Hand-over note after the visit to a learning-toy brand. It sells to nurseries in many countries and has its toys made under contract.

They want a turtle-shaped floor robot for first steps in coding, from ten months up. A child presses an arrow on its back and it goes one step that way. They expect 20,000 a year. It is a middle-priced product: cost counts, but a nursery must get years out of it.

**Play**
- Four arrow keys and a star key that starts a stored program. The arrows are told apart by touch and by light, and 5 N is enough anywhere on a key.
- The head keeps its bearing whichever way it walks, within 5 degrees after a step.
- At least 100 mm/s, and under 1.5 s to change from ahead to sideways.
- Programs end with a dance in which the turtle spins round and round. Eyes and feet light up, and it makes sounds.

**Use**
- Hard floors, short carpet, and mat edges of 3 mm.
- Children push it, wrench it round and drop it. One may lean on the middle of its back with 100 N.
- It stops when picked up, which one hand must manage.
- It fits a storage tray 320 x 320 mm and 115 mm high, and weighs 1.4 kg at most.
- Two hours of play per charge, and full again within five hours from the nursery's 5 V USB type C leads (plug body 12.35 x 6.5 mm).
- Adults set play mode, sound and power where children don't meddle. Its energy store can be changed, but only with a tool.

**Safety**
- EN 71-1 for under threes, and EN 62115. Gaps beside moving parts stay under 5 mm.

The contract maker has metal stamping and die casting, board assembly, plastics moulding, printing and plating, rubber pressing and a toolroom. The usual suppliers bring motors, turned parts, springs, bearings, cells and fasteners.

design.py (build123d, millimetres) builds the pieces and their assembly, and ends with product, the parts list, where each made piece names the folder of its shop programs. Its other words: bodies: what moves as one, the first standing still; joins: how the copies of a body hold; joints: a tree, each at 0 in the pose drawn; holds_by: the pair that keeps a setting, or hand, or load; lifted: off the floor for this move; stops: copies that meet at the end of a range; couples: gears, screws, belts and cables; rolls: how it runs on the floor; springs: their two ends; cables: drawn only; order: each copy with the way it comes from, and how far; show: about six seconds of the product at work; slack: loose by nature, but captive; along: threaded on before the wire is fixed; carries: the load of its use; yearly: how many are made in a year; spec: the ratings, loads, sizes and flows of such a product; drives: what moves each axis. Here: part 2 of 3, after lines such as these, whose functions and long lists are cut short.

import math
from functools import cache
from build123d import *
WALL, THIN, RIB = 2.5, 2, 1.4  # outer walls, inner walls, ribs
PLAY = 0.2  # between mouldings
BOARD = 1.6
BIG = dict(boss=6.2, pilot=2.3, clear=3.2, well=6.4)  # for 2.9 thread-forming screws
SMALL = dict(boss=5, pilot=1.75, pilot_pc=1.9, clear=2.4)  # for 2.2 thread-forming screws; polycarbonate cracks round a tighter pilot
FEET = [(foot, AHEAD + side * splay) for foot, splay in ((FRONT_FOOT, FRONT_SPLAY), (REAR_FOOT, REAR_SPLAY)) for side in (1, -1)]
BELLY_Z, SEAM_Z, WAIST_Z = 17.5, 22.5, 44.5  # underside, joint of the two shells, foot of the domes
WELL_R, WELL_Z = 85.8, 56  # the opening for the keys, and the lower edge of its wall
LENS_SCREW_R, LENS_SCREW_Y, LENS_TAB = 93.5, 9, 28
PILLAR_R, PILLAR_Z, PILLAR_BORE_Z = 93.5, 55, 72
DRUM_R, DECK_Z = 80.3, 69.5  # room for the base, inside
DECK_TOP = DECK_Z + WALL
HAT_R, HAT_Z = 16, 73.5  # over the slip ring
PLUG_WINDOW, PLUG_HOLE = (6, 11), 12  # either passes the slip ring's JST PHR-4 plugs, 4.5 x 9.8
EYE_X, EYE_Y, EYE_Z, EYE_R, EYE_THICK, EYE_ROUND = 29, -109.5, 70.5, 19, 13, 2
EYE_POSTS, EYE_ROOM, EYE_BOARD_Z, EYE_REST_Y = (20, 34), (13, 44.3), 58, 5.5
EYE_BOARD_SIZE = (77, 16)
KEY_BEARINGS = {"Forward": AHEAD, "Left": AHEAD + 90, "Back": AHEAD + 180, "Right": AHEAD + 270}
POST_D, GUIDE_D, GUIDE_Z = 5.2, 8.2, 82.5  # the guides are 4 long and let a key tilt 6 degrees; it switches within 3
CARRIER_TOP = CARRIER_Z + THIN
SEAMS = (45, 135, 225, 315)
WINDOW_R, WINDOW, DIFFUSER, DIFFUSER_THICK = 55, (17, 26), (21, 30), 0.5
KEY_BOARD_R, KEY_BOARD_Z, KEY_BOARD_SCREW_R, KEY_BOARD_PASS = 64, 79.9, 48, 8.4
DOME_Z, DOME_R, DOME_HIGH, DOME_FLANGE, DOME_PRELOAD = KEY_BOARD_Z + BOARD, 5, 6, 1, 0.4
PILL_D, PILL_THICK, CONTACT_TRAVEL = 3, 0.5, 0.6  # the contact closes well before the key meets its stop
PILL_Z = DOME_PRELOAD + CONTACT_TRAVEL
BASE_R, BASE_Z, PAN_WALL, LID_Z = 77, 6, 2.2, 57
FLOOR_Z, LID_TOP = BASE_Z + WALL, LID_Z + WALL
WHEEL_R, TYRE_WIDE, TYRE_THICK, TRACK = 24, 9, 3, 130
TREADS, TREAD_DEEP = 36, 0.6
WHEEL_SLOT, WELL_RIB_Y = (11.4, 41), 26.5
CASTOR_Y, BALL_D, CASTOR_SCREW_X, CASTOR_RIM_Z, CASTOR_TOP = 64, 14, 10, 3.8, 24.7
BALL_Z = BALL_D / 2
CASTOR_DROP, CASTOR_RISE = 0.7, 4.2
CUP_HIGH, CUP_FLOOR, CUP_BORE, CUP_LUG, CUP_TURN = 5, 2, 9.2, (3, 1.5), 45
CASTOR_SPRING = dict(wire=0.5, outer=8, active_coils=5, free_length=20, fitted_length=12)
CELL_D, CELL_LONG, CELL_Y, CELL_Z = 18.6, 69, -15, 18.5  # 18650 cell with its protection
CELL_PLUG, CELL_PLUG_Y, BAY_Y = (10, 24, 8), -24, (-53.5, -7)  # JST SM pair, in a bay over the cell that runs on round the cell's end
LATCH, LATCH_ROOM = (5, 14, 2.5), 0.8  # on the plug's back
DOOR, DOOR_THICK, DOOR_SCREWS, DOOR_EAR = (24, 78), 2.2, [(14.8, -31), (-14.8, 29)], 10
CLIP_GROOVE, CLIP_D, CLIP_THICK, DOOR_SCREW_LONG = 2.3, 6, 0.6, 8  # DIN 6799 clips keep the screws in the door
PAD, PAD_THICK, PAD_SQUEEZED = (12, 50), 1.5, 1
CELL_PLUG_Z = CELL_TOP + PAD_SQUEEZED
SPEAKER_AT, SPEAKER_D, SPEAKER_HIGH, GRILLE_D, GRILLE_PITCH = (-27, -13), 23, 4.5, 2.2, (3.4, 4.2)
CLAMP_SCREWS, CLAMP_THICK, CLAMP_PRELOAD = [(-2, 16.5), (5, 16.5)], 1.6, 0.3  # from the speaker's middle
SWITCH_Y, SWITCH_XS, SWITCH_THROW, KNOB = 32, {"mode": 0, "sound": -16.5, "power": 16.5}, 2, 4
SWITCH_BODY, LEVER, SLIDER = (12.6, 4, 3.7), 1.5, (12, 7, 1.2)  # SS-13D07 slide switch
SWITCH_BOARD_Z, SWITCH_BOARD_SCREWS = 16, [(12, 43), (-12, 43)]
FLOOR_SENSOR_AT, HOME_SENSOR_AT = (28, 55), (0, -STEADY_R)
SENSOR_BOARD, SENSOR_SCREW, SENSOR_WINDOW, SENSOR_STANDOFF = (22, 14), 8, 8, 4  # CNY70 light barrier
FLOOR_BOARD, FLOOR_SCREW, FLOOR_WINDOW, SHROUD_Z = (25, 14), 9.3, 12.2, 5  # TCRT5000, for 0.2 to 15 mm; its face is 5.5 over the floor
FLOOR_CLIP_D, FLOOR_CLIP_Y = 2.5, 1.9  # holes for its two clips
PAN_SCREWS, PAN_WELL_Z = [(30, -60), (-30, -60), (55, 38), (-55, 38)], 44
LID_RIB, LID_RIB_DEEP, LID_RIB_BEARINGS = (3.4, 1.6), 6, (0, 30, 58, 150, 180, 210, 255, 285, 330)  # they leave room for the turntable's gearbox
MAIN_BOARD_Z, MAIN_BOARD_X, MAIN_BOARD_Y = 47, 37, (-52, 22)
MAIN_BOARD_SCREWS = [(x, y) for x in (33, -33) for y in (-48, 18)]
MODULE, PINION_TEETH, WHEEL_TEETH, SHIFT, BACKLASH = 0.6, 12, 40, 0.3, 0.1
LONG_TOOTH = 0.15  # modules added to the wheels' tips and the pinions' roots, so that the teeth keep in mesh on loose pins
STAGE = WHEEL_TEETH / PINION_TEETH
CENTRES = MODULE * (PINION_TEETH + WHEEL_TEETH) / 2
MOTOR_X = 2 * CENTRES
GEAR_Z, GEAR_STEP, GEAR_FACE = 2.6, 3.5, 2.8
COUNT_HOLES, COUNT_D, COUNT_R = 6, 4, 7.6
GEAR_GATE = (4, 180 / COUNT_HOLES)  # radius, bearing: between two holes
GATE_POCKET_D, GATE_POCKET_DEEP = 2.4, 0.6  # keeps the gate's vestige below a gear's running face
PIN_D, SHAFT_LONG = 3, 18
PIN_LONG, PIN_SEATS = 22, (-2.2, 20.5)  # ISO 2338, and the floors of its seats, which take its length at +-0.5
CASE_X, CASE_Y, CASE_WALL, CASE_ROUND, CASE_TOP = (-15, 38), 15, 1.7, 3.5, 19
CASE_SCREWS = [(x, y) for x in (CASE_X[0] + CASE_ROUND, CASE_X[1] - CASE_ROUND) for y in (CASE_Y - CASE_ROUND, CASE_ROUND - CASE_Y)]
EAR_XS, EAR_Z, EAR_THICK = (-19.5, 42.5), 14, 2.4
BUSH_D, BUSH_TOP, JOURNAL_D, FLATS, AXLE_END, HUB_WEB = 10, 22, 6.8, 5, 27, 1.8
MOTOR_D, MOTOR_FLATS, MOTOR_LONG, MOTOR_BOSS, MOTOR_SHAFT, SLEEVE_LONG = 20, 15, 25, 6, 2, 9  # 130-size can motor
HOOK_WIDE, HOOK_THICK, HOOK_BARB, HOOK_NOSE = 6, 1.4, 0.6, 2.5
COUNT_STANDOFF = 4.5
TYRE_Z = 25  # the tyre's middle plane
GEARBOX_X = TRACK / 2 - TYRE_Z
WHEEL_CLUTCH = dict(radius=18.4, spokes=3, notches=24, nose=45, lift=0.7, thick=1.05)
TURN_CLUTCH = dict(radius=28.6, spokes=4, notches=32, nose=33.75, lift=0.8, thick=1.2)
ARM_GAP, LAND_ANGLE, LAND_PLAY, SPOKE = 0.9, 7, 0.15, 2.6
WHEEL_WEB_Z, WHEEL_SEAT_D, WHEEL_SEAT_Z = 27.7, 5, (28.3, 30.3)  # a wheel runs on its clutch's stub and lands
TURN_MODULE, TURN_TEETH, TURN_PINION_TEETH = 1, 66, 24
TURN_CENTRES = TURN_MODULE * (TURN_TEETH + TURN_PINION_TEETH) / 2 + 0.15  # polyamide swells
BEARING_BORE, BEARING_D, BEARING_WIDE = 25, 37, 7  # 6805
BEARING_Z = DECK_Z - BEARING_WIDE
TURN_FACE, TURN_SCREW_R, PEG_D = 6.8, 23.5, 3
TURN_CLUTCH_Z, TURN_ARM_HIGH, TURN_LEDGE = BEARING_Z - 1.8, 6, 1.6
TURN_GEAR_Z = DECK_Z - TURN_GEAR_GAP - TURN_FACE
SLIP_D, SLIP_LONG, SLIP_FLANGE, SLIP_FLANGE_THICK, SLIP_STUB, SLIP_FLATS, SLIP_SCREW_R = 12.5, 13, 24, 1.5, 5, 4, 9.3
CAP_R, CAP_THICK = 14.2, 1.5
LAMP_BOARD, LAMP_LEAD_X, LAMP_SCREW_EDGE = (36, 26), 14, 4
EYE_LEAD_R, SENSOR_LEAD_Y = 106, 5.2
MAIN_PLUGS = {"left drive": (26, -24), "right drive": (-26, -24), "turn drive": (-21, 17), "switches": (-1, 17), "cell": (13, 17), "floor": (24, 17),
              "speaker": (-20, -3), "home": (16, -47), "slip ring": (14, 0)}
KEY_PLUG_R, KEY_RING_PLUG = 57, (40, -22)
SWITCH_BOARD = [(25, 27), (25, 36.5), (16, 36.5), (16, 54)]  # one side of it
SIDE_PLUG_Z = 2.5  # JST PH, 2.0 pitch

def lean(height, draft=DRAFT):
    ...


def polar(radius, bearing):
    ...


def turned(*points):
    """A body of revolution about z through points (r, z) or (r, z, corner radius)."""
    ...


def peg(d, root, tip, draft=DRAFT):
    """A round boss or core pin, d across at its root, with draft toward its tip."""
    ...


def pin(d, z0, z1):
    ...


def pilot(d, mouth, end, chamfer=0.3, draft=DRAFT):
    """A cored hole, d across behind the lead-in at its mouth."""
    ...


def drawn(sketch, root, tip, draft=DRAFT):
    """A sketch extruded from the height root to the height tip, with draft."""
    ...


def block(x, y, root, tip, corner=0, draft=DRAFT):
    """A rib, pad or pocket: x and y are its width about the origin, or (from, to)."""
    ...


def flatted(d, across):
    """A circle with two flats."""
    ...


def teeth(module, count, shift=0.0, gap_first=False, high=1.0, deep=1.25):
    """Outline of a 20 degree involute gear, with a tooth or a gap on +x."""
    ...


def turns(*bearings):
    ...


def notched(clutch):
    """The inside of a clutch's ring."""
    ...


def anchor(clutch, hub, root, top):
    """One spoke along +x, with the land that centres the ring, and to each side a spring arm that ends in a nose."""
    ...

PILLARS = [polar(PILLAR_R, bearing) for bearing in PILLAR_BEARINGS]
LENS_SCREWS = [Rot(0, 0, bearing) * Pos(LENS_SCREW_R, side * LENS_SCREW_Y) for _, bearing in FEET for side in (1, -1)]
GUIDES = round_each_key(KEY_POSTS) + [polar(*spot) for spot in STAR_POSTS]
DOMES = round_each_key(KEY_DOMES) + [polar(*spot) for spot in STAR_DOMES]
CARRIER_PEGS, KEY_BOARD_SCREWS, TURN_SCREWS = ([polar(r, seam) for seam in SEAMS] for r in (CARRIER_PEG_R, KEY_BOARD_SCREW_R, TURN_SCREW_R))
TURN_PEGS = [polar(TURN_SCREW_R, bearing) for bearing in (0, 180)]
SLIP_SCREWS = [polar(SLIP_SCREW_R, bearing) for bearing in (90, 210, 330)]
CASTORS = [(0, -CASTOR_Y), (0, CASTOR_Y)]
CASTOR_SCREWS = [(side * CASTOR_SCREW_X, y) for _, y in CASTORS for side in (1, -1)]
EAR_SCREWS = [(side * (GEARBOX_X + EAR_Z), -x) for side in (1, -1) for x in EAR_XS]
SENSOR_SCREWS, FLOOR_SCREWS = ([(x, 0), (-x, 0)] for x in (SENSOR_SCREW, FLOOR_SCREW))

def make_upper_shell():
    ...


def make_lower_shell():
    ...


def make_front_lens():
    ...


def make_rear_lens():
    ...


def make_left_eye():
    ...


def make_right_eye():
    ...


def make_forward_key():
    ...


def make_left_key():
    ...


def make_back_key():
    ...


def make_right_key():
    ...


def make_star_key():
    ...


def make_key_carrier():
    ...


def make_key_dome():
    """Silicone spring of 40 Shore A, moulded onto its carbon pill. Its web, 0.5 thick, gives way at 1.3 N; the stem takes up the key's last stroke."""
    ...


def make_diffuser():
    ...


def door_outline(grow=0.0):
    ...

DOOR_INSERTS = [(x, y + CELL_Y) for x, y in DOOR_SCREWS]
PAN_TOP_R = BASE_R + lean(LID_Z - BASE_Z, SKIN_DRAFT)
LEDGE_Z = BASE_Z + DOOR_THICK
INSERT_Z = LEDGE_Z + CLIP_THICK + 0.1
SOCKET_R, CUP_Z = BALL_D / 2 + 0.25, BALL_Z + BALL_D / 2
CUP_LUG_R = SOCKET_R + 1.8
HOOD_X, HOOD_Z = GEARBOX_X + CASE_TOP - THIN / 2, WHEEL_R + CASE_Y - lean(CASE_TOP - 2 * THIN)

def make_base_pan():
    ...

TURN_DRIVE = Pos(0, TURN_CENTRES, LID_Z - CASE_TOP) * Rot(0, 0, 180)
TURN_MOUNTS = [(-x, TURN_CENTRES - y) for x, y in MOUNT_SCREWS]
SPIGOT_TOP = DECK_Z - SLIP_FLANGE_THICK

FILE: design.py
def make_base_lid():
    seat, lip = BEARING_BORE / 2, PAN_TOP_R - PAN_WALL - 2 * PLAY
    with BuildSketch() as rib:  # thickest at the hub, where a leaning child bends the lid most
        side = [(seat - 0.5, LID_RIB[0] / 2), (lip - 0.8, LID_RIB[1] / 2)]
        Polygon(*[(x, -y) for x, y in side], *side[::-1], align=None)
    with BuildPart() as lid:
        # the plate with its lip, and the hollow spigot for the bearing, which runs on below as a hub for the ribs
        add(turned((SLIP_D / 2 + 0.15, SPIGOT_TOP), (seat - 0.5, SPIGOT_TOP), (seat - lean(SPIGOT_TOP - BEARING_Z), SPIGOT_TOP - 0.5), (seat, BEARING_Z),
                   (seat + 1.5, BEARING_Z), (seat + 1.6, LID_TOP), (PAN_TOP_R - 0.05, LID_TOP, 1.5), (PAN_TOP_R, LID_Z), (lip, LID_Z), (lip - 0.1, LID_Z - 2.5), (lip - 0.5, LID_Z - 3), (lip - RIB, LID_Z - 3),
                   (lip - RIB - 0.2, LID_Z), (seat + 1.6, LID_Z), (seat + 1.5, LID_Z - LID_RIB_DEEP), (seat - THIN + 0.5, LID_Z - LID_RIB_DEEP),
                   (seat - THIN, SPIGOT_TOP - THIN), (SLIP_D / 2 + 0.15, SPIGOT_TOP - THIN)))
        with Locations(*turns(*LID_RIB_BEARINGS)):
            add(drawn(rib.sketch, LID_Z, LID_Z - LID_RIB_DEEP))
        with Locations(*SLIP_SCREWS):
            add(peg(SMALL["boss"], SPIGOT_TOP - THIN, LID_TOP + 1))
            add(pilot(SMALL["pilot"], SPIGOT_TOP, LID_TOP), mode=Mode.SUBTRACT)
        # hoods shut the wheel wells against loose leads, and stand on the gear cases, so that the wheels' load passes by the ears
        with Locations(*turns(0, 180)):
            with Locations((HOOD_X, 0)):
                add(block(THIN, 2 * WELL_RIB_Y + THIN, LID_Z, HOOD_Z))
            with Locations((0, WELL_RIB_Y), (0, -WELL_RIB_Y)):
                add(block((HOOD_X, 69.2), RIB + 0.3, LID_Z, PAN_WELL_Z + PLAY))
        with Locations(TURN_DRIVE * Pos(CENTRES, 0)):  # the gear pin's boss clocks the gearbox
            add(pin(PIN_D + 3, CASE_TOP, CASE_TOP + WALL), mode=Mode.SUBTRACT)
        with Locations((0, TURN_CENTRES)):
            add(pilot(BUSH_D + PLAY, LID_Z, LID_TOP, draft=0), mode=Mode.SUBTRACT)
        with Locations(*TURN_MOUNTS):
            add(pin(SMALL["clear"], LID_Z, LID_TOP), mode=Mode.SUBTRACT)
        with Locations(*PAN_SCREWS):
            add(peg(BIG["boss"] + 0.2, LID_Z, PAN_WELL_Z))
            add(pilot(BIG["pilot"], PAN_WELL_Z, LID_Z), mode=Mode.SUBTRACT)
        with Locations(*MAIN_BOARD_SCREWS):
            add(peg(SMALL["boss"], LID_Z, MAIN_BOARD_Z + BOARD))
            add(pilot(SMALL["pilot"], MAIN_BOARD_Z + BOARD, LID_Z), mode=Mode.SUBTRACT)
        with Locations(HOME_SENSOR_AT):
            add(block(SENSOR_WINDOW, SENSOR_WINDOW, LID_Z, LID_TOP, 0.5, 0), mode=Mode.SUBTRACT)
            with Locations(*SENSOR_SCREWS):
                add(peg(SMALL["boss"], LID_Z, LID_Z - SENSOR_STANDOFF))
                add(pilot(SMALL["pilot"], LID_Z - SENSOR_STANDOFF, LID_TOP - 1), mode=Mode.SUBTRACT)
    return lid.part


def make_cell_door():
    with BuildPart() as door:
        add(drawn(door_outline(), 0, DOOR_THICK, 0))
        with Locations(*DOOR_SCREWS):  # countersunk for ISO 10642 M3
            add(turned((0, 0), (3.4, 0), (1.7, 1.7), (1.7, DOOR_THICK), (0, DOOR_THICK)), mode=Mode.SUBTRACT)
    return door.part


def foam_pad(size):
    with BuildPart() as pad:
        with BuildSketch():
            RectangleRounded(*size, 2)
        extrude(amount=PAD_THICK)
    return pad.part


def make_cell_pad():
    return foam_pad(PAD)


def make_plug_pad():
    """Keeps the plug off the cell, and still."""
    return foam_pad(CELL_PLUG[:2])


def make_castor_cup():
    """Its pip bears on the ball, at z = 0, and the spring sits in it."""
    with BuildPart() as cup:
        add(peg(2 * SOCKET_R - 0.3, CUP_HIGH, 0.5))
        add(peg(3, 0.5, 0, 5))
        with Locations(*turns(0, 180)):
            add(block((0, CUP_LUG_R), CUP_LUG[0], CUP_HIGH, CUP_HIGH - CUP_LUG[1]))
        add(pilot(CUP_BORE, CUP_HIGH, CUP_FLOOR), mode=Mode.SUBTRACT)
    return cup.part


def make_castor_spring():
    outer, wire, long = (CASTOR_SPRING[size] for size in ("outer", "wire", "fitted_length"))
    return turned((outer / 2 - wire, 0), (outer / 2, 0), (outer / 2, long), (outer / 2 - wire, long))


SPRING_TOP = CUP_Z + CUP_FLOOR + CASTOR_SPRING["fitted_length"]


def make_castor_cap():
    """A hat over the spring, whose spigot is the cup's upper stop; z = 0 is the top of the socket."""
    stop, roof = CUP_Z + CUP_HIGH + CASTOR_RISE - CASTOR_TOP, SPRING_TOP - CASTOR_TOP
    with BuildPart() as cap:
        with BuildSketch() as flange:
            Circle(SOCKET_R + 1.6)
            SlotCenterToCenter(2 * CASTOR_SCREW_X, 10)
            with Locations((CASTOR_SCREW_X, 0), (-CASTOR_SCREW_X, 0)):
                Circle(SMALL["clear"] / 2, mode=Mode.SUBTRACT)
        extrude(amount=THIN)
        add(peg(2 * SOCKET_R, 0, stop, 3))
        add(peg(CUP_BORE + 3.2, THIN, roof + 1.6))
        add(pilot(CUP_BORE, stop, roof), mode=Mode.SUBTRACT)
    return cap.part


def make_speaker_clamp():
    """A leaf that presses on the speaker's magnet with its pip; the origin is the middle of the speaker's back."""
    (x0, y), (x1, _) = CLAMP_SCREWS
    with BuildPart() as clamp:
        with BuildSketch() as outline:
            Polygon((-3.5, -3), (3.5, -3), (x1 + 3, y - 3), (x1 + 3, y + 3), (x0 - 3, y + 3), (x0 - 3, y - 3), align=None)
            fillet(outline.vertices(), 2)
            with Locations(*CLAMP_SCREWS):
                Circle(SMALL["clear"] / 2, mode=Mode.SUBTRACT)
        extrude(amount=CLAMP_THICK)
        add(peg(3.5, 0, -CLAMP_PRELOAD, 30))
    return clamp.part


def make_slider():
    """z = 0 lies on the pan's floor; the knob points down and ends inside the floor, with a dimple for a pen's tip. The play in its socket lets the switch's detent find its place."""
    tip = 0.8 - WALL
    with BuildPart() as slider:
        add(block(SLIDER[0], SLIDER[1], 0, SLIDER[2], 1, 0))
        add(block(KNOB, KNOB, 0, tip, 0.6))
        add(block(KNOB, KNOB, SLIDER[2], SWITCH_BOARD_Z - SWITCH_BODY[2] - FLOOR_Z - PLAY, 0.6, 0))
        add(block(LEVER + 2 * PLAY, LEVER + 2 * PLAY, -0.6, SWITCH_BOARD_Z, draft=0), mode=Mode.SUBTRACT)
        add(peg(2.4, tip, tip + 0.6, 20), mode=Mode.SUBTRACT)
    return slider.part


# ---------------------------------------------------------------- Gearbox
def make_gear_case():
    (x0, x1), inside = CASE_X, CASE_TOP - THIN
    with BuildPart() as case:
        add(block(CASE_X, 2 * CASE_Y, THIN, CASE_TOP, CASE_ROUND))
        for hole, reach in zip(EAR_XS, ((EAR_XS[0] - 4, x0 + 1), (x1 - 1, EAR_XS[1] + 4))):  # slotted ears
            add(block(reach, EAR_THICK + 2 * lean(EAR_Z - THIN), THIN, EAR_Z + 4))
            with BuildSketch(Plane.XZ):
                with Locations((hole, EAR_Z + 4)):
                    SlotCenterToCenter(8, BIG["clear"], rotation=90)
            extrude(amount=EAR_THICK, both=True, mode=Mode.SUBTRACT)
        add(block((x0 + CASE_WALL, x1 - CASE_WALL), 2 * (CASE_Y - CASE_WALL), THIN, inside, CASE_ROUND - CASE_WALL), mode=Mode.SUBTRACT)
        with Locations(*CASE_SCREWS):
            add(peg(SMALL["boss"], inside, THIN))
            add(pin(4, THIN - 0.7, THIN))  # spigots that locate the motor plate
            add(pilot(SMALL["pilot"], THIN - 0.7, CASE_TOP / 2 + 0.7, 0.2), mode=Mode.SUBTRACT)
            add(pilot(SMALL["pilot"], CASE_TOP, CASE_TOP / 2 + 0.7, 0.2), mode=Mode.SUBTRACT)
        add(turned((0, CASE_TOP), (BUSH_D / 2, CASE_TOP), (BUSH_D / 2 - 0.03, BUSH_TOP - 0.4), (BUSH_D / 2 - 0.4, BUSH_TOP), (0, BUSH_TOP)))
        add(pilot(JOURNAL_D + PLAY + 0.1, inside, BUSH_TOP), mode=Mode.SUBTRACT)
        with Locations((CENTRES, 0)):
            add(pin(PIN_D + 2.2, inside - 0.5, inside))
            add(peg(PIN_D + 2.8, CASE_TOP, PIN_SEATS[1] + 1.2))
            add(pilot(PIN_D + 0.04, inside - 0.5, PIN_SEATS[1], 0.2, 0), mode=Mode.SUBTRACT)
    return case.part


COUNT_X = CENTRES - COUNT_R
HOOK_Z, HOOK_Y = -MOTOR_LONG - PLAY, (MOTOR_FLATS + PLAY) / 2
HOOKS = [Pos(MOTOR_X, 0) * turn for turn in turns(0, 180)]


def hook():
    """A snap arm along the motor's flat, with a square catch behind the end bell and a ramp to let the motor in."""
    tip, back = HOOK_Z - HOOK_NOSE, HOOK_Y + HOOK_THICK
    with BuildPart() as arm:
        with BuildSketch(Plane.YZ):
            Polygon((HOOK_Y, 0), (back + lean(tip), 0), (back, tip), (HOOK_Y + 0.3, tip), (MOTOR_FLATS / 2 - HOOK_BARB, HOOK_Z - 0.5),
                    (MOTOR_FLATS / 2 - HOOK_BARB, HOOK_Z), (HOOK_Y, HOOK_Z), align=None)
        extrude(amount=HOOK_WIDE, both=True)
        add(block(HOOK_WIDE, 2 * MOTOR_D, 0, tip), mode=Mode.INTERSECT)
    return arm.part


def hook_window():
    """The way of the core that forms a hook's catch."""
    return block(HOOK_WIDE + 0.4, (MOTOR_BOSS / 2 + 1.3, HOOK_Y + 0.02 + lean(THIN - HOOK_Z)), THIN, HOOK_Z)


def make_motor_plate():
    with BuildPart() as plate:
        add(block(CASE_X, 2 * CASE_Y, 0, THIN, CASE_ROUND, 0))
        with Locations((MOTOR_X, 0)):  # the sleeve keeps the motor from turning
            add(drawn(flatted(MOTOR_D + 3, MOTOR_FLATS + 3), THIN, -SLEEVE_LONG))
            add(drawn(flatted(MOTOR_D + PLAY + 2 * lean(SLEEVE_LONG), MOTOR_FLATS + PLAY + 2 * lean(SLEEVE_LONG)), -SLEEVE_LONG, 0), mode=Mode.SUBTRACT)
            add(pin(MOTOR_BOSS + 0.15, 0, THIN), mode=Mode.SUBTRACT)
        with Locations(*HOOKS):
            add(hook())
            add(hook_window(), mode=Mode.SUBTRACT)
        add(pin(PIN_D + 2.2, -1.5, 0))  # the output shaft's rear bush is blind, and shuts the shaft in
        add(peg(PIN_D + 2.2, THIN, GEAR_Z + GEAR_STEP - PLAY))
        add(pilot(PIN_D + PLAY + 0.1, GEAR_Z + GEAR_STEP - PLAY, -0.3, 0.2), mode=Mode.SUBTRACT)
        with Locations((CENTRES, 0)):
            add(pin(PIN_D + 2.2, 0, GEAR_Z - PLAY))
            add(peg(PIN_D + 2.6, 0, PIN_SEATS[0] - 1.2))
            add(pilot(PIN_D + 0.04, GEAR_Z - PLAY, PIN_SEATS[0], draft=0), mode=Mode.SUBTRACT)
        with Locations(*CASE_SCREWS):
            add(pin(4 + PLAY, THIN - 0.8, THIN), mode=Mode.SUBTRACT)
            add(pin(SMALL["clear"], 0, THIN), mode=Mode.SUBTRACT)
        with Locations(Pos(COUNT_X, 0) * Rot(0, 0, 90)):  # the light barrier looks at the holes in the first gear
            add(block(SENSOR_WINDOW, SENSOR_WINDOW, 0, THIN, 0.5, 0), mode=Mode.SUBTRACT)
            with Locations(*SENSOR_SCREWS):
                add(peg(SMALL["boss"], 0, -COUNT_STANDOFF))
                add(pilot(SMALL["pilot"], -COUNT_STANDOFF, THIN / 2), mode=Mode.SUBTRACT)
    return plate.part


def wheel_teeth():
    return teeth(MODULE, WHEEL_TEETH, -SHIFT, high=1 + LONG_TOOTH)


def pinion_teeth():
    return teeth(MODULE, PINION_TEETH, SHIFT, True, deep=1.25 + LONG_TOOTH)


def gate_pocket(face):
    """In a gear's flat face, which lies at the given height."""
    return Pos(*polar(*GEAR_GATE)) * peg(GATE_POCKET_D, face, face + GATE_POCKET_DEEP)


def double_gear(holes):
    with BuildPart() as gear:
        extrude(wheel_teeth(), GEAR_FACE)
        extrude(Pos(0, 0, GEAR_FACE) * pinion_teeth(), 2 * GEAR_STEP - PLAY - GEAR_FACE)
        add(pilot(PIN_D + PLAY, 0, 2 * GEAR_STEP, draft=0), mode=Mode.SUBTRACT)
        add(gate_pocket(0), mode=Mode.SUBTRACT)
        if holes:
            with PolarLocations(COUNT_R, holes):
                Hole(COUNT_D / 2)
    return gear.part


def make_counting_gear():
    """First and third in the train."""
    return double_gear(COUNT_HOLES)


def make_middle_gear():
    return double_gear(0)


def make_motor_pinion():
    with BuildPart() as gear:
        extrude(pinion_teeth(), GEAR_FACE + 2)
        add(pilot(MOTOR_SHAFT - 0.02, 0, GEAR_FACE + 2, draft=0), mode=Mode.SUBTRACT)  # the shaft's knurl bites into it
    return gear.part


OUTPUT_Z = GEAR_Z + 3 * GEAR_STEP


def make_output_gear():
    """The last wheel, in one piece with the journal and the flats that drive a road wheel's clutch or the turntable's pinion."""
    shoulder = CASE_TOP - THIN - 0.1
    with BuildPart() as gear:
        extrude(Pos(0, 0, OUTPUT_Z) * wheel_teeth(), GEAR_STEP)
        add(pin(JOURNAL_D + 2.5, OUTPUT_Z, shoulder))
        add(peg(JOURNAL_D + 0.1, shoulder, BUSH_TOP + PLAY))
        add(drawn(flatted(JOURNAL_D - PLAY, FLATS), BUSH_TOP + PLAY, AXLE_END))
        chamfer(gear.faces().sort_by(Axis.Z)[-1].edges(), 0.3)
        add(pilot(PIN_D - 0.03, OUTPUT_Z, SHAFT_LONG, draft=0), mode=Mode.SUBTRACT)
        add(pilot(SMALL["pilot"], AXLE_END, SHAFT_LONG + 1.5), mode=Mode.SUBTRACT)
        add(gate_pocket(OUTPUT_Z), mode=Mode.SUBTRACT)
    return gear.part


def hub():
    """The socket that sits on the output gear's flats."""
    with BuildPart() as socket:
        add(peg(JOURNAL_D + 3.4, AXLE_END, BUSH_TOP + PLAY))
        add(drawn(flatted(JOURNAL_D - 0.1, FLATS + 0.1), BUSH_TOP, AXLE_END), mode=Mode.SUBTRACT)
        chamfer(socket.faces().sort_by(Axis.Z)[0].inner_wires()[0].edges(), 0.3)
    return socket.part


RIM_R, RIDGE = WHEEL_R - TYRE_THICK, (0.7, 1.2)  # the ridge that keeps the tyre on: height, half width


def make_wheel_clutch():
    """Sits on the flats and carries the wheel, which it drives by its six noses."""
    shoulder, end = WHEEL_SEAT_Z
    with BuildPart() as clutch:
        add(hub())
        add(pin(JOURNAL_D + 3.3, AXLE_END, shoulder))
        add(peg(WHEEL_SEAT_D, shoulder, end))
        with PolarLocations(0, WHEEL_CLUTCH["spokes"]):
            add(anchor(WHEEL_CLUTCH, JOURNAL_D / 2 + 1, BUSH_TOP + PLAY, WHEEL_WEB_Z - PLAY))
        add(pin(SMALL["clear"], AXLE_END, end), mode=Mode.SUBTRACT)
    return clutch.part


def make_wheel():
    z0, z1, bore, ring = TYRE_Z - TYRE_WIDE / 2, TYRE_Z + TYRE_WIDE / 2, (WHEEL_SEAT_D + PLAY) / 2, WHEEL_CLUTCH["radius"]
    low, high = WHEEL_SEAT_Z[0] + PLAY / 2, WHEEL_SEAT_Z[1] - PLAY / 2
    with BuildPart() as wheel:
        add(turned((bore, low + 0.3), (bore + 0.3, low), (7, low), (10, WHEEL_WEB_Z), (ring - 1, WHEEL_WEB_Z), (ring - 1, BUSH_TOP), (ring + 1, BUSH_TOP), (ring + 1.1, z0),
                   (RIM_R - 0.06, z0), (RIM_R, TYRE_Z - RIDGE[1]), (RIM_R + RIDGE[0], TYRE_Z - 0.5), (RIM_R + RIDGE[0], TYRE_Z + 0.5), (RIM_R, TYRE_Z + RIDGE[1]),
                   (RIM_R - 0.06, z1), (10, z1), (7, high), (bore, high)))
        add(drawn(notched(WHEEL_CLUTCH), BUSH_TOP, WHEEL_WEB_Z), mode=Mode.SUBTRACT)
    return wheel.part


def make_tyre():
    half, bore = TYRE_WIDE / 2, RIM_R - 0.7  # drawn slack; stretched on, it stands 0.6 higher
    with BuildPart() as tyre:
        add(turned((bore, -half), (WHEEL_R, -half, 1), (WHEEL_R, half, 1), (bore, half), (bore, RIDGE[1]), (bore + RIDGE[0], 0.5), (bore + RIDGE[0], -0.5), (bore, -RIDGE[1])))
        with PolarLocations(WHEEL_R + 0.1, TREADS, 180 / TREADS):
            Cylinder(TREAD_DEEP + 0.1, TYRE_WIDE, mode=Mode.SUBTRACT)
    return tyre.part


# ---------------------------------------------------------------- Turntable
def make_turntable_pinion():
    rim = TURN_MODULE * (TURN_PINION_TEETH / 2 - 1.25) - 2.7
    with BuildPart() as gear:
        extrude(Pos(0, 0, BUSH_TOP + PLAY) * teeth(TURN_MODULE, TURN_PINION_TEETH, gap_first=True), AXLE_END + HUB_WEB - BUSH_TOP - PLAY)
        add(peg(2 * rim, BUSH_TOP, AXLE_END), mode=Mode.SUBTRACT)
        add(hub())
        Hole(SMALL["clear"] / 2)
    return gear.part


def make_turntable_clutch():
    """Screwed under the deck. Its hub holds the bearing's outer ring; the gear lies on its four ledges and is driven by its eight noses."""
    seat, ring = BEARING_D / 2, TURN_CLUTCH["radius"]
    with BuildPart() as clutch:
        add(peg(2 * (seat + THIN), TURN_CLUTCH_Z, DECK_Z))
        with Locations(*turns(*SEAMS)):
            add(anchor(TURN_CLUTCH, seat + 1, TURN_CLUTCH_Z, TURN_CLUTCH_Z + TURN_ARM_HIGH))
            add(block((ring - 1.5, ring + TURN_LEDGE), 2 * SPOKE, TURN_CLUTCH_Z, TURN_GEAR_Z, draft=0))
        with Locations(*TURN_SCREWS):
            add(peg(BIG["boss"] + 0.6, TURN_CLUTCH_Z, DECK_Z))
            add(pilot(BIG["pilot"], DECK_Z, TURN_CLUTCH_Z), mode=Mode.SUBTRACT)
        with Locations(*TURN_PEGS):
            add(peg(BIG["boss"] + 0.6, TURN_CLUTCH_Z, DECK_Z))
            add(pilot(PEG_D + PLAY, DECK_Z, TURN_CLUTCH_Z), mode=Mode.SUBTRACT)
        add(pilot(BEARING_D, DECK_Z, BEARING_Z, 0.5, 0), mode=Mode.SUBTRACT)
        add(pin(BEARING_D - 5, TURN_CLUTCH_Z, DECK_Z), mode=Mode.SUBTRACT)
    return clutch.part


def make_turntable_gear():
    """A ring with teeth outside and notches inside, shut in between its clutch and the deck."""
    with BuildPart() as gear:
        extrude(Pos(0, 0, TURN_GEAR_Z) * Rot(0, 0, 90) * teeth(TURN_MODULE, TURN_TEETH), TURN_FACE)
        add(drawn(notched(TURN_CLUTCH), TURN_GEAR_Z, TURN_GEAR_Z + TURN_FACE), mode=Mode.SUBTRACT)
    return gear.part


def make_bearing_cap():
    with BuildPart() as cap:
        with BuildSketch():
            Circle(CAP_R)
            Circle(PLUG_HOLE / 2, mode=Mode.SUBTRACT)
            with Locations(*SLIP_SCREWS):
                Circle(SMALL["clear"] / 2, mode=Mode.SUBTRACT)
        extrude(amount=CAP_THICK)
    return cap.part


# ---------------------------------------------------------------- Bare boards
def board(outline, *holes):
    """holes: (diameter, places)."""
    with BuildPart() as bare:
        extrude(outline, BOARD)
        for d, places in holes:
            with Locations(*places):
                Hole(d / 2)
    return bare.part


def board_outline(x, y, corner=2):
    with BuildSketch() as outline:
        with Locations((x[0], y[0])):
            RectangleRounded(x[1] - x[0], y[1] - y[0], corner, align=Align.MIN)
    return outline.sketch


def make_main_board():
    return board(board_outline((-MAIN_BOARD_X, MAIN_BOARD_X), MAIN_BOARD_Y), (SMALL["clear"], MAIN_BOARD_SCREWS), (PLUG_HOLE, [(0, 0)]))


def make_key_board():
    with BuildSketch() as outline:
        Circle(KEY_BOARD_R)
    return board(outline.sketch, (SMALL["clear"], KEY_BOARD_SCREWS), (KEY_BOARD_PASS, [spot for spot in GUIDES if math.hypot(*spot) < KEY_BOARD_R]))


def make_switch_board():
    with BuildSketch() as outline:
        Polygon(*SWITCH_BOARD, *[(-x, y) for x, y in SWITCH_BOARD[::-1]], align=None)
        fillet(outline.vertices(), 1)
    return board(outline.sketch, (SMALL["clear"], SWITCH_BOARD_SCREWS))


def make_sensor_board():
    return board(board_outline(*[(-size / 2, size / 2) for size in SENSOR_BOARD]), (SMALL["clear"], SENSOR_SCREWS))


def make_floor_board():
    return board(board_outline(*[(-size / 2, size / 2) for size in FLOOR_BOARD]), (SMALL["clear"], FLOOR_SCREWS), (FLOOR_CLIP_D, [(0, FLOOR_CLIP_Y), (0, -FLOOR_CLIP_Y)]))


def make_lamp_board():
    return board(board_outline((-LAMP_SCREW_EDGE, LAMP_BOARD[0] - LAMP_SCREW_EDGE), (-LAMP_BOARD[1] / 2, LAMP_BOARD[1] / 2)), (BIG["clear"], [(0, LENS_SCREW_Y), (0, -LENS_SCREW_Y)]))


EYE_SCREWS = [(side * x, 0) for side in (1, -1) for x in EYE_POSTS]


def make_eye_board():
    return board(board_outline(*[(-size / 2, size / 2) for size in EYE_BOARD_SIZE], 3), (SMALL["clear"], EYE_SCREWS))


# ---------------------------------------------------------------- Bought parts
def make_tapping_screw(d, length, flange=0):
    """Pan head with a cross recess; the origin is under the head."""
    head, high = 0.95 * d, 0.83 * d
    with BuildPart() as screw:
        add(turned((0, -length), (0.1 * d, -length), (d / 2, 0.8 * d - length), (d / 2, 0), (head, 0), (head, high, 0.35 * d), (0, high)))
        if flange:
            add(pin(flange, 0, 0.6))
        with Locations(*turns(0, 90)):
            add(block(d, 0.2 * d, 0.45 * high, high, draft=0), mode=Mode.SUBTRACT)
    return screw.part


def make_door_screw():
    """M3 with an ISO 10642 head, and a neck for its clip."""
    tip, neck = -DOOR_SCREW_LONG, BASE_Z - INSERT_Z
    with BuildPart() as screw:
        add(turned((0, tip), (1.2, tip), (1.5, tip + 0.3), (1.5, neck), (CLIP_GROOVE / 2, neck), (CLIP_GROOVE / 2, -1.86), (1.5, -1.86), (3.36, 0), (0, 0)))
        with BuildSketch():
            RegularPolygon(1, 6, major_radius=False)
        extrude(amount=-1.2, mode=Mode.SUBTRACT)
    return screw.part


def make_insert():
    return turned((1.5, -4), (2, -4), (2, 0), (1.5, 0))


def make_door_clip():
    with BuildPart() as clip:
        with BuildSketch():
            Circle(CLIP_D / 2)
            Circle(CLIP_GROOVE / 2, mode=Mode.SUBTRACT)
            Rectangle(CLIP_D, 0.84 * CLIP_GROOVE, align=(Align.MIN, Align.CENTER), mode=Mode.SUBTRACT)
        extrude(amount=CLIP_THICK)
    return clip.part


def make_dowel(long):
    return turned((0, 0), (PIN_D / 2 - 0.3, 0), (PIN_D / 2, 0.3), (PIN_D / 2, long - 0.3), (PIN_D / 2 - 0.3, long), (0, long))


TAG_X = 7  # the motor's solder tags


def make_motor():
    with BuildPart() as can:
        add(drawn(flatted(MOTOR_D, MOTOR_FLATS), -MOTOR_LONG, 0, 0))
        add(pin(MOTOR_BOSS, 0, 1.6))
        add(pin(10, -MOTOR_LONG - 2, -MOTOR_LONG))
        with Locations((TAG_X, 0), (-TAG_X, 0)):
            add(block(0.4, 2, -MOTOR_LONG - 2, -MOTOR_LONG, draft=0))
        add(pin(MOTOR_SHAFT + 0.06, -MOTOR_LONG, 1.6), mode=Mode.SUBTRACT)
    return can.part


def make_motor_shaft():
    """Its end has a straight knurl, 2.2 across, which is drawn plain."""
    return pin(MOTOR_SHAFT, 0.1 - MOTOR_LONG, 9.5)


def make_ball():
    with BuildPart() as ball:
        Sphere(BALL_D / 2)
    return ball.part


def make_bearing_ring(bore, outside):
    return turned((bore / 2, 0), (outside / 2, 0), (outside / 2, BEARING_WIDE), (bore / 2, BEARING_WIDE))


def make_slip_ring():
    """z = 0 is the underside of its flange."""
    with BuildPart() as capsule:
        add(pin(SLIP_D, -SLIP_LONG, 0))
        add(pin(SLIP_FLANGE, 0, SLIP_FLANGE_THICK))
        with Locations(*SLIP_SCREWS):
            add(pin(SMALL["clear"], 0, SLIP_FLANGE_THICK), mode=Mode.SUBTRACT)
        add(pin(SLIP_STUB + 0.1, -8, SLIP_FLANGE_THICK), mode=Mode.SUBTRACT)
    return capsule.part


def make_slip_rotor():
    with BuildPart() as rotor:
        add(pin(SLIP_STUB, -7.9, HAT_Z - SPIGOT_TOP - 1))
        add(drawn(flatted(SLIP_STUB, SLIP_FLATS), 0, HAT_Z + THIN - SPIGOT_TOP, 0))
    return rotor.part


def make_contact_pill():
    return pin(PILL_D, PILL_Z, PILL_Z + PILL_THICK)


def make_cell_plug():
    """Plug and socket, mated, with their thumb latch."""
    with BuildPart() as pair:
        add(block(CELL_PLUG[0], CELL_PLUG[1], 0, CELL_PLUG[2], 1, 0))
        add(block(LATCH[0], LATCH[1], CELL_PLUG[2], CELL_PLUG[2] + LATCH[2], 0.5, 0))
    return pair.part


def make_cell():
    return turned((0, -CELL_LONG / 2), (CELL_D / 2, -CELL_LONG / 2, 0.6), (CELL_D / 2, CELL_LONG / 2, 0.6), (0, CELL_LONG / 2))


def make_speaker():
    rim = SPEAKER_D / 2
    return turned((0, 1), (rim - 2, 0.3), (rim - 1.5, 0), (rim, 0), (rim, 2.5), (6.5, 3), (6.5, SPEAKER_HIGH), (0, SPEAKER_HIGH))


def make_switch():
    """z = 0 is the board's underside; its pins and lugs stand in the board's plated holes and aren't drawn."""
    long, wide, high = SWITCH_BODY
    with BuildPart() as switch:
        add(block(long, wide, -high, 0, draft=0))
        add(block(LEVER + 2 * SWITCH_THROW + PLAY, LEVER + 0.1, -high, -high + 2, draft=0), mode=Mode.SUBTRACT)
    return switch.part


def make_switch_lever():
    return block(LEVER, LEVER, -SWITCH_BODY[2] - 4, -SWITCH_BODY[2] + 1.95, draft=0)


# ---------------------------------------------------------------- Assembly
OVER = Rot(0, 180, 0)  # upside down
DRIVES = [Plane((side * GEARBOX_X, 0, WHEEL_R), x_dir=(0, -1, 0), z_dir=(side, 0, 0)).location for side in (1, -1)] + [TURN_DRIVE]
SENSORS = [drive * Pos(COUNT_X, 0, -COUNT_STANDOFF - BOARD) * Rot(0, 0, 90) for drive in DRIVES] + [Pos(*HOME_SENSOR_AT, LID_Z - SENSOR_STANDOFF - BOARD)]
FLOOR_SENSOR = Pos(*FLOOR_SENSOR_AT, FLOOR_Z + SENSOR_STANDOFF + BOARD) * Rot(180, 0, 0)
LAMPS = [Rot(0, 0, bearing) * Pos(LENS_SCREW_R, 0, WAIST_Z + BOARD) * Rot(180, 0, 0) for _, bearing in FEET]
KEY_TURNS = turns(*KEY_BEARINGS.values())

if __name__ == "__main__":
    big, small, small_long, keeper = make_tapping_screw(2.9, 9.5), make_tapping_screw(2.2, 6.5), make_tapping_screw(2.2, 9.5), make_tapping_screw(2.2, 8, 7)
    front_lens, rear_lens, dome, diffuser, lamp_board = make_front_lens(), make_rear_lens(), make_key_dome(), make_diffuser(), make_lamp_board()
    case, plate, motor, motor_shaft, motor_pinion = make_gear_case(), make_motor_plate(), make_motor(), make_motor_shaft(), make_motor_pinion()
    counting_gear, middle_gear, output_gear, axle, dowel = make_counting_gear(), make_middle_gear(), make_output_gear(), make_dowel(SHAFT_LONG), make_dowel(PIN_LONG)
    wheel, tyre, sensor_board, ball, castor_cap = make_wheel(), make_tyre(), make_sensor_board(), make_ball(), make_castor_cap()
    slider, switch, lever, insert, door_screw = make_slider(), make_switch(), make_switch_lever(), make_insert(), make_door_screw()

    pill, wheel_clutch, castor_cup, castor_spring, door_clip = make_contact_pill(), make_wheel_clutch(), make_castor_cup(), make_castor_spring(), make_door_clip()
    assembly = Compound(children=[
        Location() * make_base_pan(),  # Base pan-1
        Location() * make_base_lid(),  # Base lid-1
        *[Pos(*spot, PAN_WELL_Z - WALL) * OVER * big for spot in PAN_SCREWS],  # Pan screw
        *[Pos(*spot, BALL_Z) * ball for spot in CASTORS],  # Castor ball
        *[Pos(*spot, CUP_Z) * Rot(0, 0, CUP_TURN) * castor_cup for spot in CASTORS],  # Castor cup
        *[Pos(*spot, CUP_Z + CUP_FLOOR) * castor_spring for spot in CASTORS],  # Castor spring
        *[Pos(*spot, CASTOR_TOP) * castor_cap for spot in CASTORS],  # Castor cap
        *[Pos(*spot, CASTOR_TOP + THIN) * small for spot in CASTOR_SCREWS],  # Castor screw
        Pos(0, CELL_Y, CELL_Z) * Rot(90, 0, 0) * make_cell(),  # Cell-1
        Pos(0, CELL_PLUG_Y, CELL_PLUG_Z) * make_cell_plug(),  # Cell plug-1
        Pos(0, CELL_PLUG_Y, CELL_PLUG_Z - PAD_THICK) * make_plug_pad(),  # Plug pad-1
        Pos(0, CELL_Y, BASE_Z) * make_cell_door(),  # Cell door-1
        Pos(0, CELL_Y, LEDGE_Z) * make_cell_pad(),  # Cell pad-1
        *[Pos(*spot, INSERT_Z) * OVER * insert for spot in DOOR_INSERTS],  # Door insert
        *[Pos(*spot, BASE_Z) * OVER * door_screw for spot in DOOR_INSERTS],  # Door screw
        *[Pos(*spot, LEDGE_Z) * door_clip for spot in DOOR_INSERTS],  # Door clip
        Pos(*SPEAKER_AT, FLOOR_Z) * make_speaker(),  # Speaker-1
        Pos(*SPEAKER_AT, FLOOR_Z + SPEAKER_HIGH) * make_speaker_clamp(),  # Speaker clamp-1
        *[Pos(*SPEAKER_AT) * Pos(*spot, FLOOR_Z + SPEAKER_HIGH + CLAMP_THICK) * small for spot in CLAMP_SCREWS],  # Speaker screw
        *[Pos(x, SWITCH_Y, FLOOR_Z) * slider for x in SWITCH_XS.values()],  # Slider
        *[Pos(x, SWITCH_Y, SWITCH_BOARD_Z) * switch for x in SWITCH_XS.values()],  # Slide switch
        *[Pos(x, SWITCH_Y, SWITCH_BOARD_Z) * lever for x in SWITCH_XS.values()],  # Switch lever
        Pos(0, 0, SWITCH_BOARD_Z) * make_switch_board(),  # Switch board-1
        *[Pos(*spot, SWITCH_BOARD_Z + BOARD) * small for spot in SWITCH_BOARD_SCREWS],  # Switch board screw
        Pos(0, 0, MAIN_BOARD_Z + BOARD) * OVER * make_main_board(),  # Main board-1
        *[Pos(*spot, MAIN_BOARD_Z) * OVER * small for spot in MAIN_BOARD_SCREWS],  # Main board screw
        *[place * sensor_board for place in SENSORS],  # Sensor board
        *[place * Pos(*spot) * OVER * small for place in SENSORS for spot in SENSOR_SCREWS],  # Sensor screw
        FLOOR_SENSOR * make_floor_board(),  # Floor board-1
        *[FLOOR_SENSOR * Pos(*spot) * OVER * small for spot in FLOOR_SCREWS],  # Floor board screw
        *[drive * case for drive in DRIVES],  # Gear case
        *[drive * plate for drive in DRIVES],  # Motor plate
        *[drive * Pos(*spot) * OVER * small for drive in DRIVES for spot in CASE_SCREWS],  # Case screw
        *[drive * Pos(MOTOR_X, 0) * motor for drive in DRIVES],  # Motor
        *[drive * Pos(MOTOR_X, 0) * motor_shaft for drive in DRIVES],  # Motor shaft
        *[drive * Pos(MOTOR_X, 0, GEAR_Z - 0.3) * motor_pinion for drive in DRIVES],  # Motor pinion
        *[drive * Pos(CENTRES, 0, GEAR_Z + level * GEAR_STEP) * counting_gear for drive in DRIVES for level in (0, 2)],  # Counting gear
        *[drive * Pos(0, 0, GEAR_Z + GEAR_STEP) * middle_gear for drive in DRIVES],  # Middle gear
        *[drive * output_gear for drive in DRIVES],  # Output gear
        *[drive * axle for drive in DRIVES],  # Output shaft
        *[drive * Pos(CENTRES, 0, PIN_SEATS[1] - PIN_LONG) * dowel for drive in DRIVES],  # Gear pin
        TURN_DRIVE * Pos(0, 0, AXLE_END + HUB_WEB) * small,  # Hub screw-1
        *[drive * Pos(0, 0, WHEEL_SEAT_Z[1]) * keeper for drive in DRIVES[:2]],  # Wheel screw
        *[drive * wheel_clutch for drive in DRIVES[:2]],  # Wheel clutch
        *[drive * wheel for drive in DRIVES[:2]],  # Wheel
        *[drive * Pos(0, 0, TYRE_Z) * tyre for drive in DRIVES[:2]],  # Tyre
        *[Pos(*spot, WHEEL_R + EAR_THICK / 2) * big for spot in EAR_SCREWS],  # Ear screw
        *[Pos(*spot, LID_TOP) * small_long for spot in TURN_MOUNTS],  # Mount screw
        TURN_DRIVE * make_turntable_pinion(),  # Turntable pinion-1
        Location() * make_turntable_gear(),  # Turntable gear-1
        Location() * make_turntable_clutch(),  # Turntable clutch-1
        *[Pos(*spot, DECK_TOP) * big for spot in TURN_SCREWS],  # Turntable screw
        Pos(0, 0, BEARING_Z) * make_bearing_ring(BEARING_BORE, 28.8),  # Bearing inner ring-1
        Pos(0, 0, BEARING_Z) * make_bearing_ring(29.3, BEARING_D),  # Bearing outer ring-1
        Pos(0, 0, SPIGOT_TOP) * make_slip_ring(),  # Slip ring-1
        Pos(0, 0, SPIGOT_TOP) * make_slip_rotor(),  # Slip ring rotor-1
        Pos(0, 0, DECK_Z) * make_bearing_cap(),  # Bearing cap-1
        *[Pos(*spot, DECK_Z + CAP_THICK) * small_long for spot in SLIP_SCREWS],  # Cap screw
        Location() * make_lower_shell(),  # Lower shell-1
        Location() * make_upper_shell(),  # Upper shell-1
        *[Pos(*spot, PILLAR_Z - WALL) * OVER * big for spot in PILLARS],  # Shell screw
        *[Rot(0, 0, bearing) * front_lens for _, bearing in FEET[:2]],  # Front lens
        *[Rot(0, 0, bearing) * rear_lens for _, bearing in FEET[2:]],  # Rear lens
        *[place * lamp_board for place in LAMPS],  # Lamp board
        *[place * Pos(0, 0, WAIST_Z + BOARD) * big for place in LENS_SCREWS],  # Lens screw
        Location() * make_left_eye(),  # Left eye-1
        Location() * make_right_eye(),  # Right eye-1
        Pos(0, EYE_Y, EYE_BOARD_Z - BOARD) * make_eye_board(),  # Eye board-1
        *[Pos(x, EYE_Y, EYE_BOARD_Z - BOARD) * OVER * small_long for x, _ in EYE_SCREWS],  # Eye screw
        Location() * make_key_carrier(),  # Key carrier-1
        Pos(0, 0, KEY_BOARD_Z) * make_key_board(),  # Key board-1
        *[Pos(*spot, KEY_BOARD_Z) * OVER * small for spot in KEY_BOARD_SCREWS],  # Key board screw
        *[Pos(*spot, DOME_Z) * dome for spot in DOMES],  # Key dome
        *[Pos(*spot, DOME_Z) * pill for spot in DOMES],  # Contact pill
        *[turn * Pos(WINDOW_R, 0, CARRIER_TOP - DIFFUSER_THICK) * diffuser for turn in KEY_TURNS],  # Diffuser
        KEY_TURNS[0] * make_forward_key(),  # Forward key-1
        KEY_TURNS[1] * make_left_key(),  # Left key-1
        KEY_TURNS[2] * make_back_key(),  # Back key-1
        KEY_TURNS[3] * make_right_key(),  # Right key-1
        Location() * make_star_key(),  # Star key-1
        *[Pos(*spot, GUIDE_Z) * OVER * keeper for spot in GUIDES],  # Keeper screw
    ])


# ---------------------------------------------------------------- Product
UP, DOWN = [0, 0, 1], [0, 0, -1]
DRIVE_NAMES = ["left wheel", "right wheel", "turntable pinion"]
DRIVE_AXES = [[1, 0, 0], [1, 0, 0], UP]
DOME_NUMBERS = range(1, len(DOMES) + 1)
KEYS = [f"{name} key" for name in (*KEY_BEARINGS, "Star")]
CASTOR_NAMES = ["front castor", "rear castor"]

# Each 130 motor gives 0.7 mN m at 6000 rpm (0.25 A) on 3.7 V, and 1.75 mN m at its driver's limit of 0.5 A; each spur stage passes 90%.
WHEEL_RATIO, TURN_RATIO = STAGE ** 4, TURN_TEETH / TURN_PINION_TEETH
MOTOR_RATED, MOTOR_PEAK, MOTOR_RPM, MESH = 0.0007, 0.00175, 6000, 0.9


def copies(name, count, first=1):
    return [f"{name}-{k}" for k in range(first, first + count)]


def made(name, material, finish, **more):
    return {name: {"folder": name.lower().replace(" ", "_"), "material": material, "finish": finish, **more}}


def bought(what, *names, **more):
    return {name: {"bought": what, **more} for name in names}


def put(names, way=None, travel=30):
    return {"put": [names] if isinstance(names, str) else names, **({"from": way, "travel": travel} if way else {})}


def group(name, *steps):
    return {"group": name, "steps": list(steps)}


def point(place, *local):
    return [round(v, 2) for v in (place * Pos(*local)).position]


def train(k):
    """One gearbox from its output back to its motor: body, its gear, the other copies that turn with it, x of its axis."""
    name, n = DRIVE_NAMES[k], k + 1
    driven = [f"Wheel clutch-{n}", f"Wheel screw-{n}", f"Wheel-{n}", f"Tyre-{n}"] if k < 2 else ["Turntable pinion-1", "Hub screw-1"]
    return [(name, f"Output gear-{n}", [f"Output shaft-{n}", *driven], 0),
            (f"{name} third gear", f"Counting gear-{2 * n}", [], CENTRES),
            (f"{name} middle gear", f"Middle gear-{n}", [], 0),
            (f"{name} first gear", f"Counting gear-{2 * n - 1}", [], CENTRES),
            (f"{name} motor", f"Motor pinion-{n}", [f"Motor shaft-{n}"], MOTOR_X)]


def gearbox_steps(k, out):
    """The case lies face down; the gears go in from the motor's side."""
    n, back = k + 1, [-v for v in out]
    steps = [group(f"output {n}", put(f"Output gear-{n}"), put(f"Output shaft-{n}", back)),
             group(f"motor {n}", put(f"Motor plate-{n}"), put([f"Motor-{n}", f"Motor shaft-{n}"], back), put(f"Motor pinion-{n}", out))]
    last = [put(f"Wheel clutch-{n}", out), put(f"@wheel {n}", out), put(f"Wheel screw-{n}", out)] if k < 2 else []
    if last:
        steps.append(group(f"wheel {n}", put(f"Wheel-{n}"), put(f"Tyre-{n}", out)))
    inside = [f"@output {n}", f"Gear pin-{n}", f"Counting gear-{2 * n}", f"Middle gear-{n}", f"Counting gear-{2 * n - 1}", f"@motor {n}",
              copies("Case screw", 4, 4 * k + 1), f"Sensor board-{n}", copies("Sensor screw", 2, 2 * k + 1)]
    return steps + [group(f"drive {n}", put(f"Gear case-{n}"), *[put(names, back, 50) for names in inside], *last)]


def drive(joint, k, ratio, stages):
    torque = lambda motor: round(motor * ratio * MESH ** stages, 3)
    return {"joint": joint, "by": [f"Motor-{k}", f"Motor shaft-{k}"], "rated": torque(MOTOR_RATED), "peak": torque(MOTOR_PEAK), "speed": round(6 * MOTOR_RPM / ratio), "brake": False}


WIRE, CORE, PLUG_PITCH = 1.2, 1, 2  # over the insulation: 24 AWG for motors and cell, 28 AWG in the flat leads
COLOURS = ("red", "black", "white", "yellow", "green", "blue")
POLES, CELL_CORES = (("red", 1), ("black", -1)), (("red", -2.5), ("white", 0), ("black", 2.5))  # white: the thermistor
ALONG_X, ALONG_Y = Vector(PLUG_PITCH, 0, 0), Vector(0, PLUG_PITCH, 0)


def headings(spots, leaves, arrives):
    """A lead leaves its first spot and arrives at its last in the given directions, and runs smoothly through the others."""
    spots = [Vector(*spot) for spot in spots]
    between = [((b - a).normalized() + (c - b).normalized()).normalized() for a, b, c in zip(spots, spots[1:], spots[2:])]
    return [Vector(*leaves), *between, Vector(*arrives)]


def wire(body, d, colour, spots, leaves, arrives):
    """A wire within one body."""
    return {"d": d, "finish": f"{colour} plastic",
            "through": [[body, [round(float(v), 2) for v in spot], [round(v, 3) for v in heading]] for spot, heading in zip(spots, headings(spots, leaves, arrives))]}


def flat_lead(body, cores, spots, leaves, arrives, *steps, twist=0):
    """Cores side by side; steps go from one core to the next, at the two ends or at every spot. twist: degrees that the lead is turned about itself from end to end."""
    if len(steps) < len(spots):
        steps = [steps[0] + (steps[1] - steps[0]) * k / (len(spots) - 1) for k in range(len(spots))]
    steps = [step.rotate(Axis((0, 0, 0), heading), twist * k / (len(spots) - 1)) for k, (step, heading) in enumerate(zip(steps, headings(spots, leaves, arrives)))]
    return [wire(body, CORE, COLOURS[n], [Vector(*spot) + step * (n - (cores - 1) / 2) for spot, step in zip(spots, steps)], leaves, arrives) for n in range(cores)]


def socket(plug, x=0, y=0):
    return MAIN_PLUGS[plug][0] + x, MAIN_PLUGS[plug][1] + y, MAIN_BOARD_Z - 1


def to_sensor(place, end, row, *way, twist=0):
    """Supply (red), ground (black) and signal (white) from a sensor's board to their socket. Laid flat they arrive in the given row; a half twist turns that round."""
    return flat_lead("base", 3, [point(place, 0, SENSOR_LEAD_Y, 0), *way, end], -place.z_axis.direction, UP, place.x_axis.direction * PLUG_PITCH, row, twist=twist)


def to_lamp(cores, bearing, arrives, *way):
    """From the key board, out under a key's hem and on to a lamp board's socket, pin for pin, with VBAT on the red core; way: (radius, height)."""
    spots = [(*polar(r, bearing), z) for r, z in ((KEY_PLUG_R, KEY_BOARD_Z - SIDE_PLUG_Z), (66, 76), (76, 74), (WELL_R, 73.8), *way)]
    across = Vector(*polar(PLUG_PITCH, bearing - 90), 0)
    return flat_lead("shell", cores, spots, (*polar(1, bearing), 0), arrives, across, across)


# The rotor's lead lies in a loop on the deck, 120 long, so that it is plugged while the keys are held above: radius, bearing, height, the way it heads, pitch
RING_LOOP = [(0, 200, HAT_Z + THIN, 200, CORE), (0.5, 200, 77.3, 200, CORE), (1.8, 200, 78.6, 200, CORE), (3.6, 200, 79.1, 200, CORE), (17, 200, 77.5, 200, CORE),
             (29, 206, 74, 235, CORE), (36, 228, 73, 300, CORE), (37, 262, 73, 350, CORE), (38, 296, 74, 25, 1.4), (*KEY_RING_PLUG, KEY_BOARD_Z - SIDE_PLUG_Z, KEY_RING_PLUG[1] + 90, PLUG_PITCH)]
cell_plug = lambda x, end: (x, CELL_PLUG_Y + end * CELL_PLUG[1] / 2, CELL_PLUG_Z + CELL_PLUG[2] / 2)
tag = lambda k, side: point(DRIVES[k], MOTOR_X + side * TAG_X, 0, -MOTOR_LONG - 1)

product = {
    "name": "Glow and Go Bot",
    "yearly": 20000,
    "pieces": {
        **made("Upper shell", "ABS", "#f4f0e6 plastic"), **made("Lower shell", "ABS", "#f4f0e6 plastic"),
        **made("Front lens", "PC", "#22c4f4 plastic"), **made("Rear lens", "PC", "#22c4f4 plastic"),
        **made("Left eye", "PC", "#d2d4ff plastic"), **made("Right eye", "PC", "#d2d4ff plastic"),
        **made("Forward key", "PC", "#0a72c4 plastic"), **made("Left key", "PC", "#cbbd33 plastic"),
        **made("Back key", "PC", "#14a062 plastic"), **made("Right key", "PC", "#64194b plastic"), **made("Star key", "ABS", "chrome"),
        **made("Key carrier", "ABS", "white plastic"), **made("Key dome", "silicone", "light grey rubber"), **made("Diffuser", "PET", "white plastic"),
        **made("Base pan", "ABS", "#f4f0e6 plastic"), **made("Base lid", "ABS", "#f4f0e6 plastic"), **made("Cell door", "ABS", "#f4f0e6 plastic"),
        **made("Cell pad", "foam", "black foam"), **made("Plug pad", "foam", "black foam"),
        **made("Castor cup", "acetal (POM)", "white plastic"), **made("Castor spring", "stainless steel 304", "steel"),
        **made("Castor cap", "ABS", "white plastic"), **made("Speaker clamp", "ABS", "white plastic", flexible=True),
        **made("Slider", "ABS", "dark grey plastic"), **made("Gear case", "ABS", "dark grey plastic"), **made("Motor plate", "ABS", "dark grey plastic"),
        **made("Motor pinion", "PA6", "black plastic"), **made("Counting gear", "acetal (POM)", "white plastic"),
        **made("Middle gear", "PA6", "black plastic"), **made("Output gear", "PA6", "black plastic"),
        **made("Wheel", "ABS", "white plastic"), **made("Tyre", "rubber NR", "black rubber"),
        **made("Wheel clutch", "acetal (POM)", "white plastic"), **made("Turntable clutch", "acetal (POM)", "white plastic"),
        **made("Turntable pinion", "acetal (POM)", "white plastic"), **made("Turntable gear", "PA6", "black plastic"), **made("Bearing cap", "ABS", "white plastic"),
        **made("Main board", "FR4", "green"), **made("Switch board", "FR4", "green"), **made("Sensor board", "FR4", "green"), **made("Floor board", "FR4", "green"),
        **made("Key board", "FR4", "white"), **made("Lamp board", "FR4", "white"), **made("Eye board", "FR4", "white"),
        **bought("TAPPING 2.9x9.5", "Pan screw", "Ear screw", "Turntable screw", "Shell screw", "Lens screw"),
        **bought("TAPPING 2.2x6.5", "Castor screw", "Speaker screw", "Switch board screw", "Main board screw", "Sensor screw", "Floor board screw", "Case screw", "Hub screw",
                 "Key board screw"),
        **bought("TAPPING 2.2x9.5", "Mount screw", "Cap screw", "Eye screw"),
        **bought("flange-head thread-forming screw 2.2 x 8, flange 7", "Keeper screw", "Wheel screw", material="steel", finish="zinc steel", grams=0.5,
                 threads=[{"male": True, "d": 2.2, "pitch": -1, "from": [0, 0, 0], "to": [0, 0, -8]}]),
        **bought("captive countersunk screw M3 x 8, neck 2.3", "Door screw", material="steel", finish="blackened steel", grams=0.55,
                 threads=[{"male": True, "d": 3, "pitch": 0.5, "from": [0, 0, round(BASE_Z - INSERT_Z, 2)], "to": [0, 0, -DOOR_SCREW_LONG]}]),
        **bought("DIN6799 2.3", "Door clip"), **bought("INSERT M3x4", "Door insert"),
        **bought("steel axle 3 x 18 with a straight knurl, 3.2 x 4.5, on one end", "Output shaft", material="steel", finish="steel", grams=1),  # drawn plain
        **bought("ISO2338 3x22", "Gear pin"), **bought("BALL 14", "Castor ball"),
        **bought("BEARING 6805", "Bearing inner ring", "Bearing outer ring"),
        **bought("DC can motor, 130 size, 3.7 V 0.25 A 6000 rpm, knurled shaft", "Motor", material="steel", finish="zinc steel", grams=17),
        **bought("DC can motor, 130 size, 3.7 V 0.25 A 6000 rpm, knurled shaft", "Motor shaft", material="steel", finish="steel", grams=0.9),
        **bought("capsule slip ring 12.5 mm, 4 ways, 2 A", "Slip ring", material="ABS", finish="black plastic", grams=6),
        **bought("capsule slip ring 12.5 mm, 4 ways, 2 A", "Slip ring rotor", material="ABS", finish="black plastic", grams=2),
        **bought("lithium-ion cell pack 18650, 3.7 V 3000 mAh, with protection, thermistor and plug", "Cell", material="steel", finish="blue plastic", grams=48),
        **bought("wire-to-wire plug and socket JST SM, 3 ways, 3 A", "Cell plug", material="PA6", finish="black plastic", grams=1.3),
        **bought("conductive carbon rubber pill 3 x 0.5", "Contact pill", material="silicone", finish="black rubber", grams=0.004),
        **bought("speaker 23 mm, 32 ohm 0.5 W", "Speaker", material="steel", finish="zinc steel", grams=4),
        **bought("slide switch SS-13D07, three positions with detents, 0.5 A", "Slide switch", material="steel", finish="zinc steel", grams=0.5),
        **bought("slide switch SS-13D07, three positions with detents, 0.5 A", "Switch lever", material="acetal (POM)", finish="black plastic", grams=0.1),
    },
    # A clutch and its ring move as one, but in an overload
    "bodies": {
        "base": ["Base pan-1"],
        "shell": ["Lower shell-1", "Upper shell-1", "Left eye-1", "Right eye-1", "Eye board-1", "Key carrier-1", "Key board-1", "Turntable gear-1",
                  "Turntable clutch-1", "Bearing outer ring-1", "Slip ring rotor-1",
                  *[copy for name, count in (("Shell screw", 6), ("Front lens", 2), ("Rear lens", 2), ("Lamp board", 4), ("Lens screw", 8), ("Eye screw", 4),
                                             ("Key board screw", 4), ("Key dome", len(DOMES)), ("Contact pill", len(DOMES)), ("Diffuser", 4), ("Turntable screw", 4)) for copy in copies(name, count)]],
        **{body: [gear, *others] for k in range(3) for body, gear, others, _ in train(k)},
        **{key.lower(): [f"{key}-1", *copies("Keeper screw", 3, 3 * k + 1)] for k, key in enumerate(KEYS)},
        # A slider and its switch's lever move as one, but for 0.4 of lost motion
        **{f"{name} slider": [f"Slider-{k}", f"Switch lever-{k}"] for k, name in enumerate(SWITCH_XS, 1)},
        **{name: [f"Castor ball-{k}"] for k, name in enumerate(CASTOR_NAMES, 1)}, **{f"{name} cup": [f"Castor cup-{k}"] for k, name in enumerate(CASTOR_NAMES, 1)},
    },
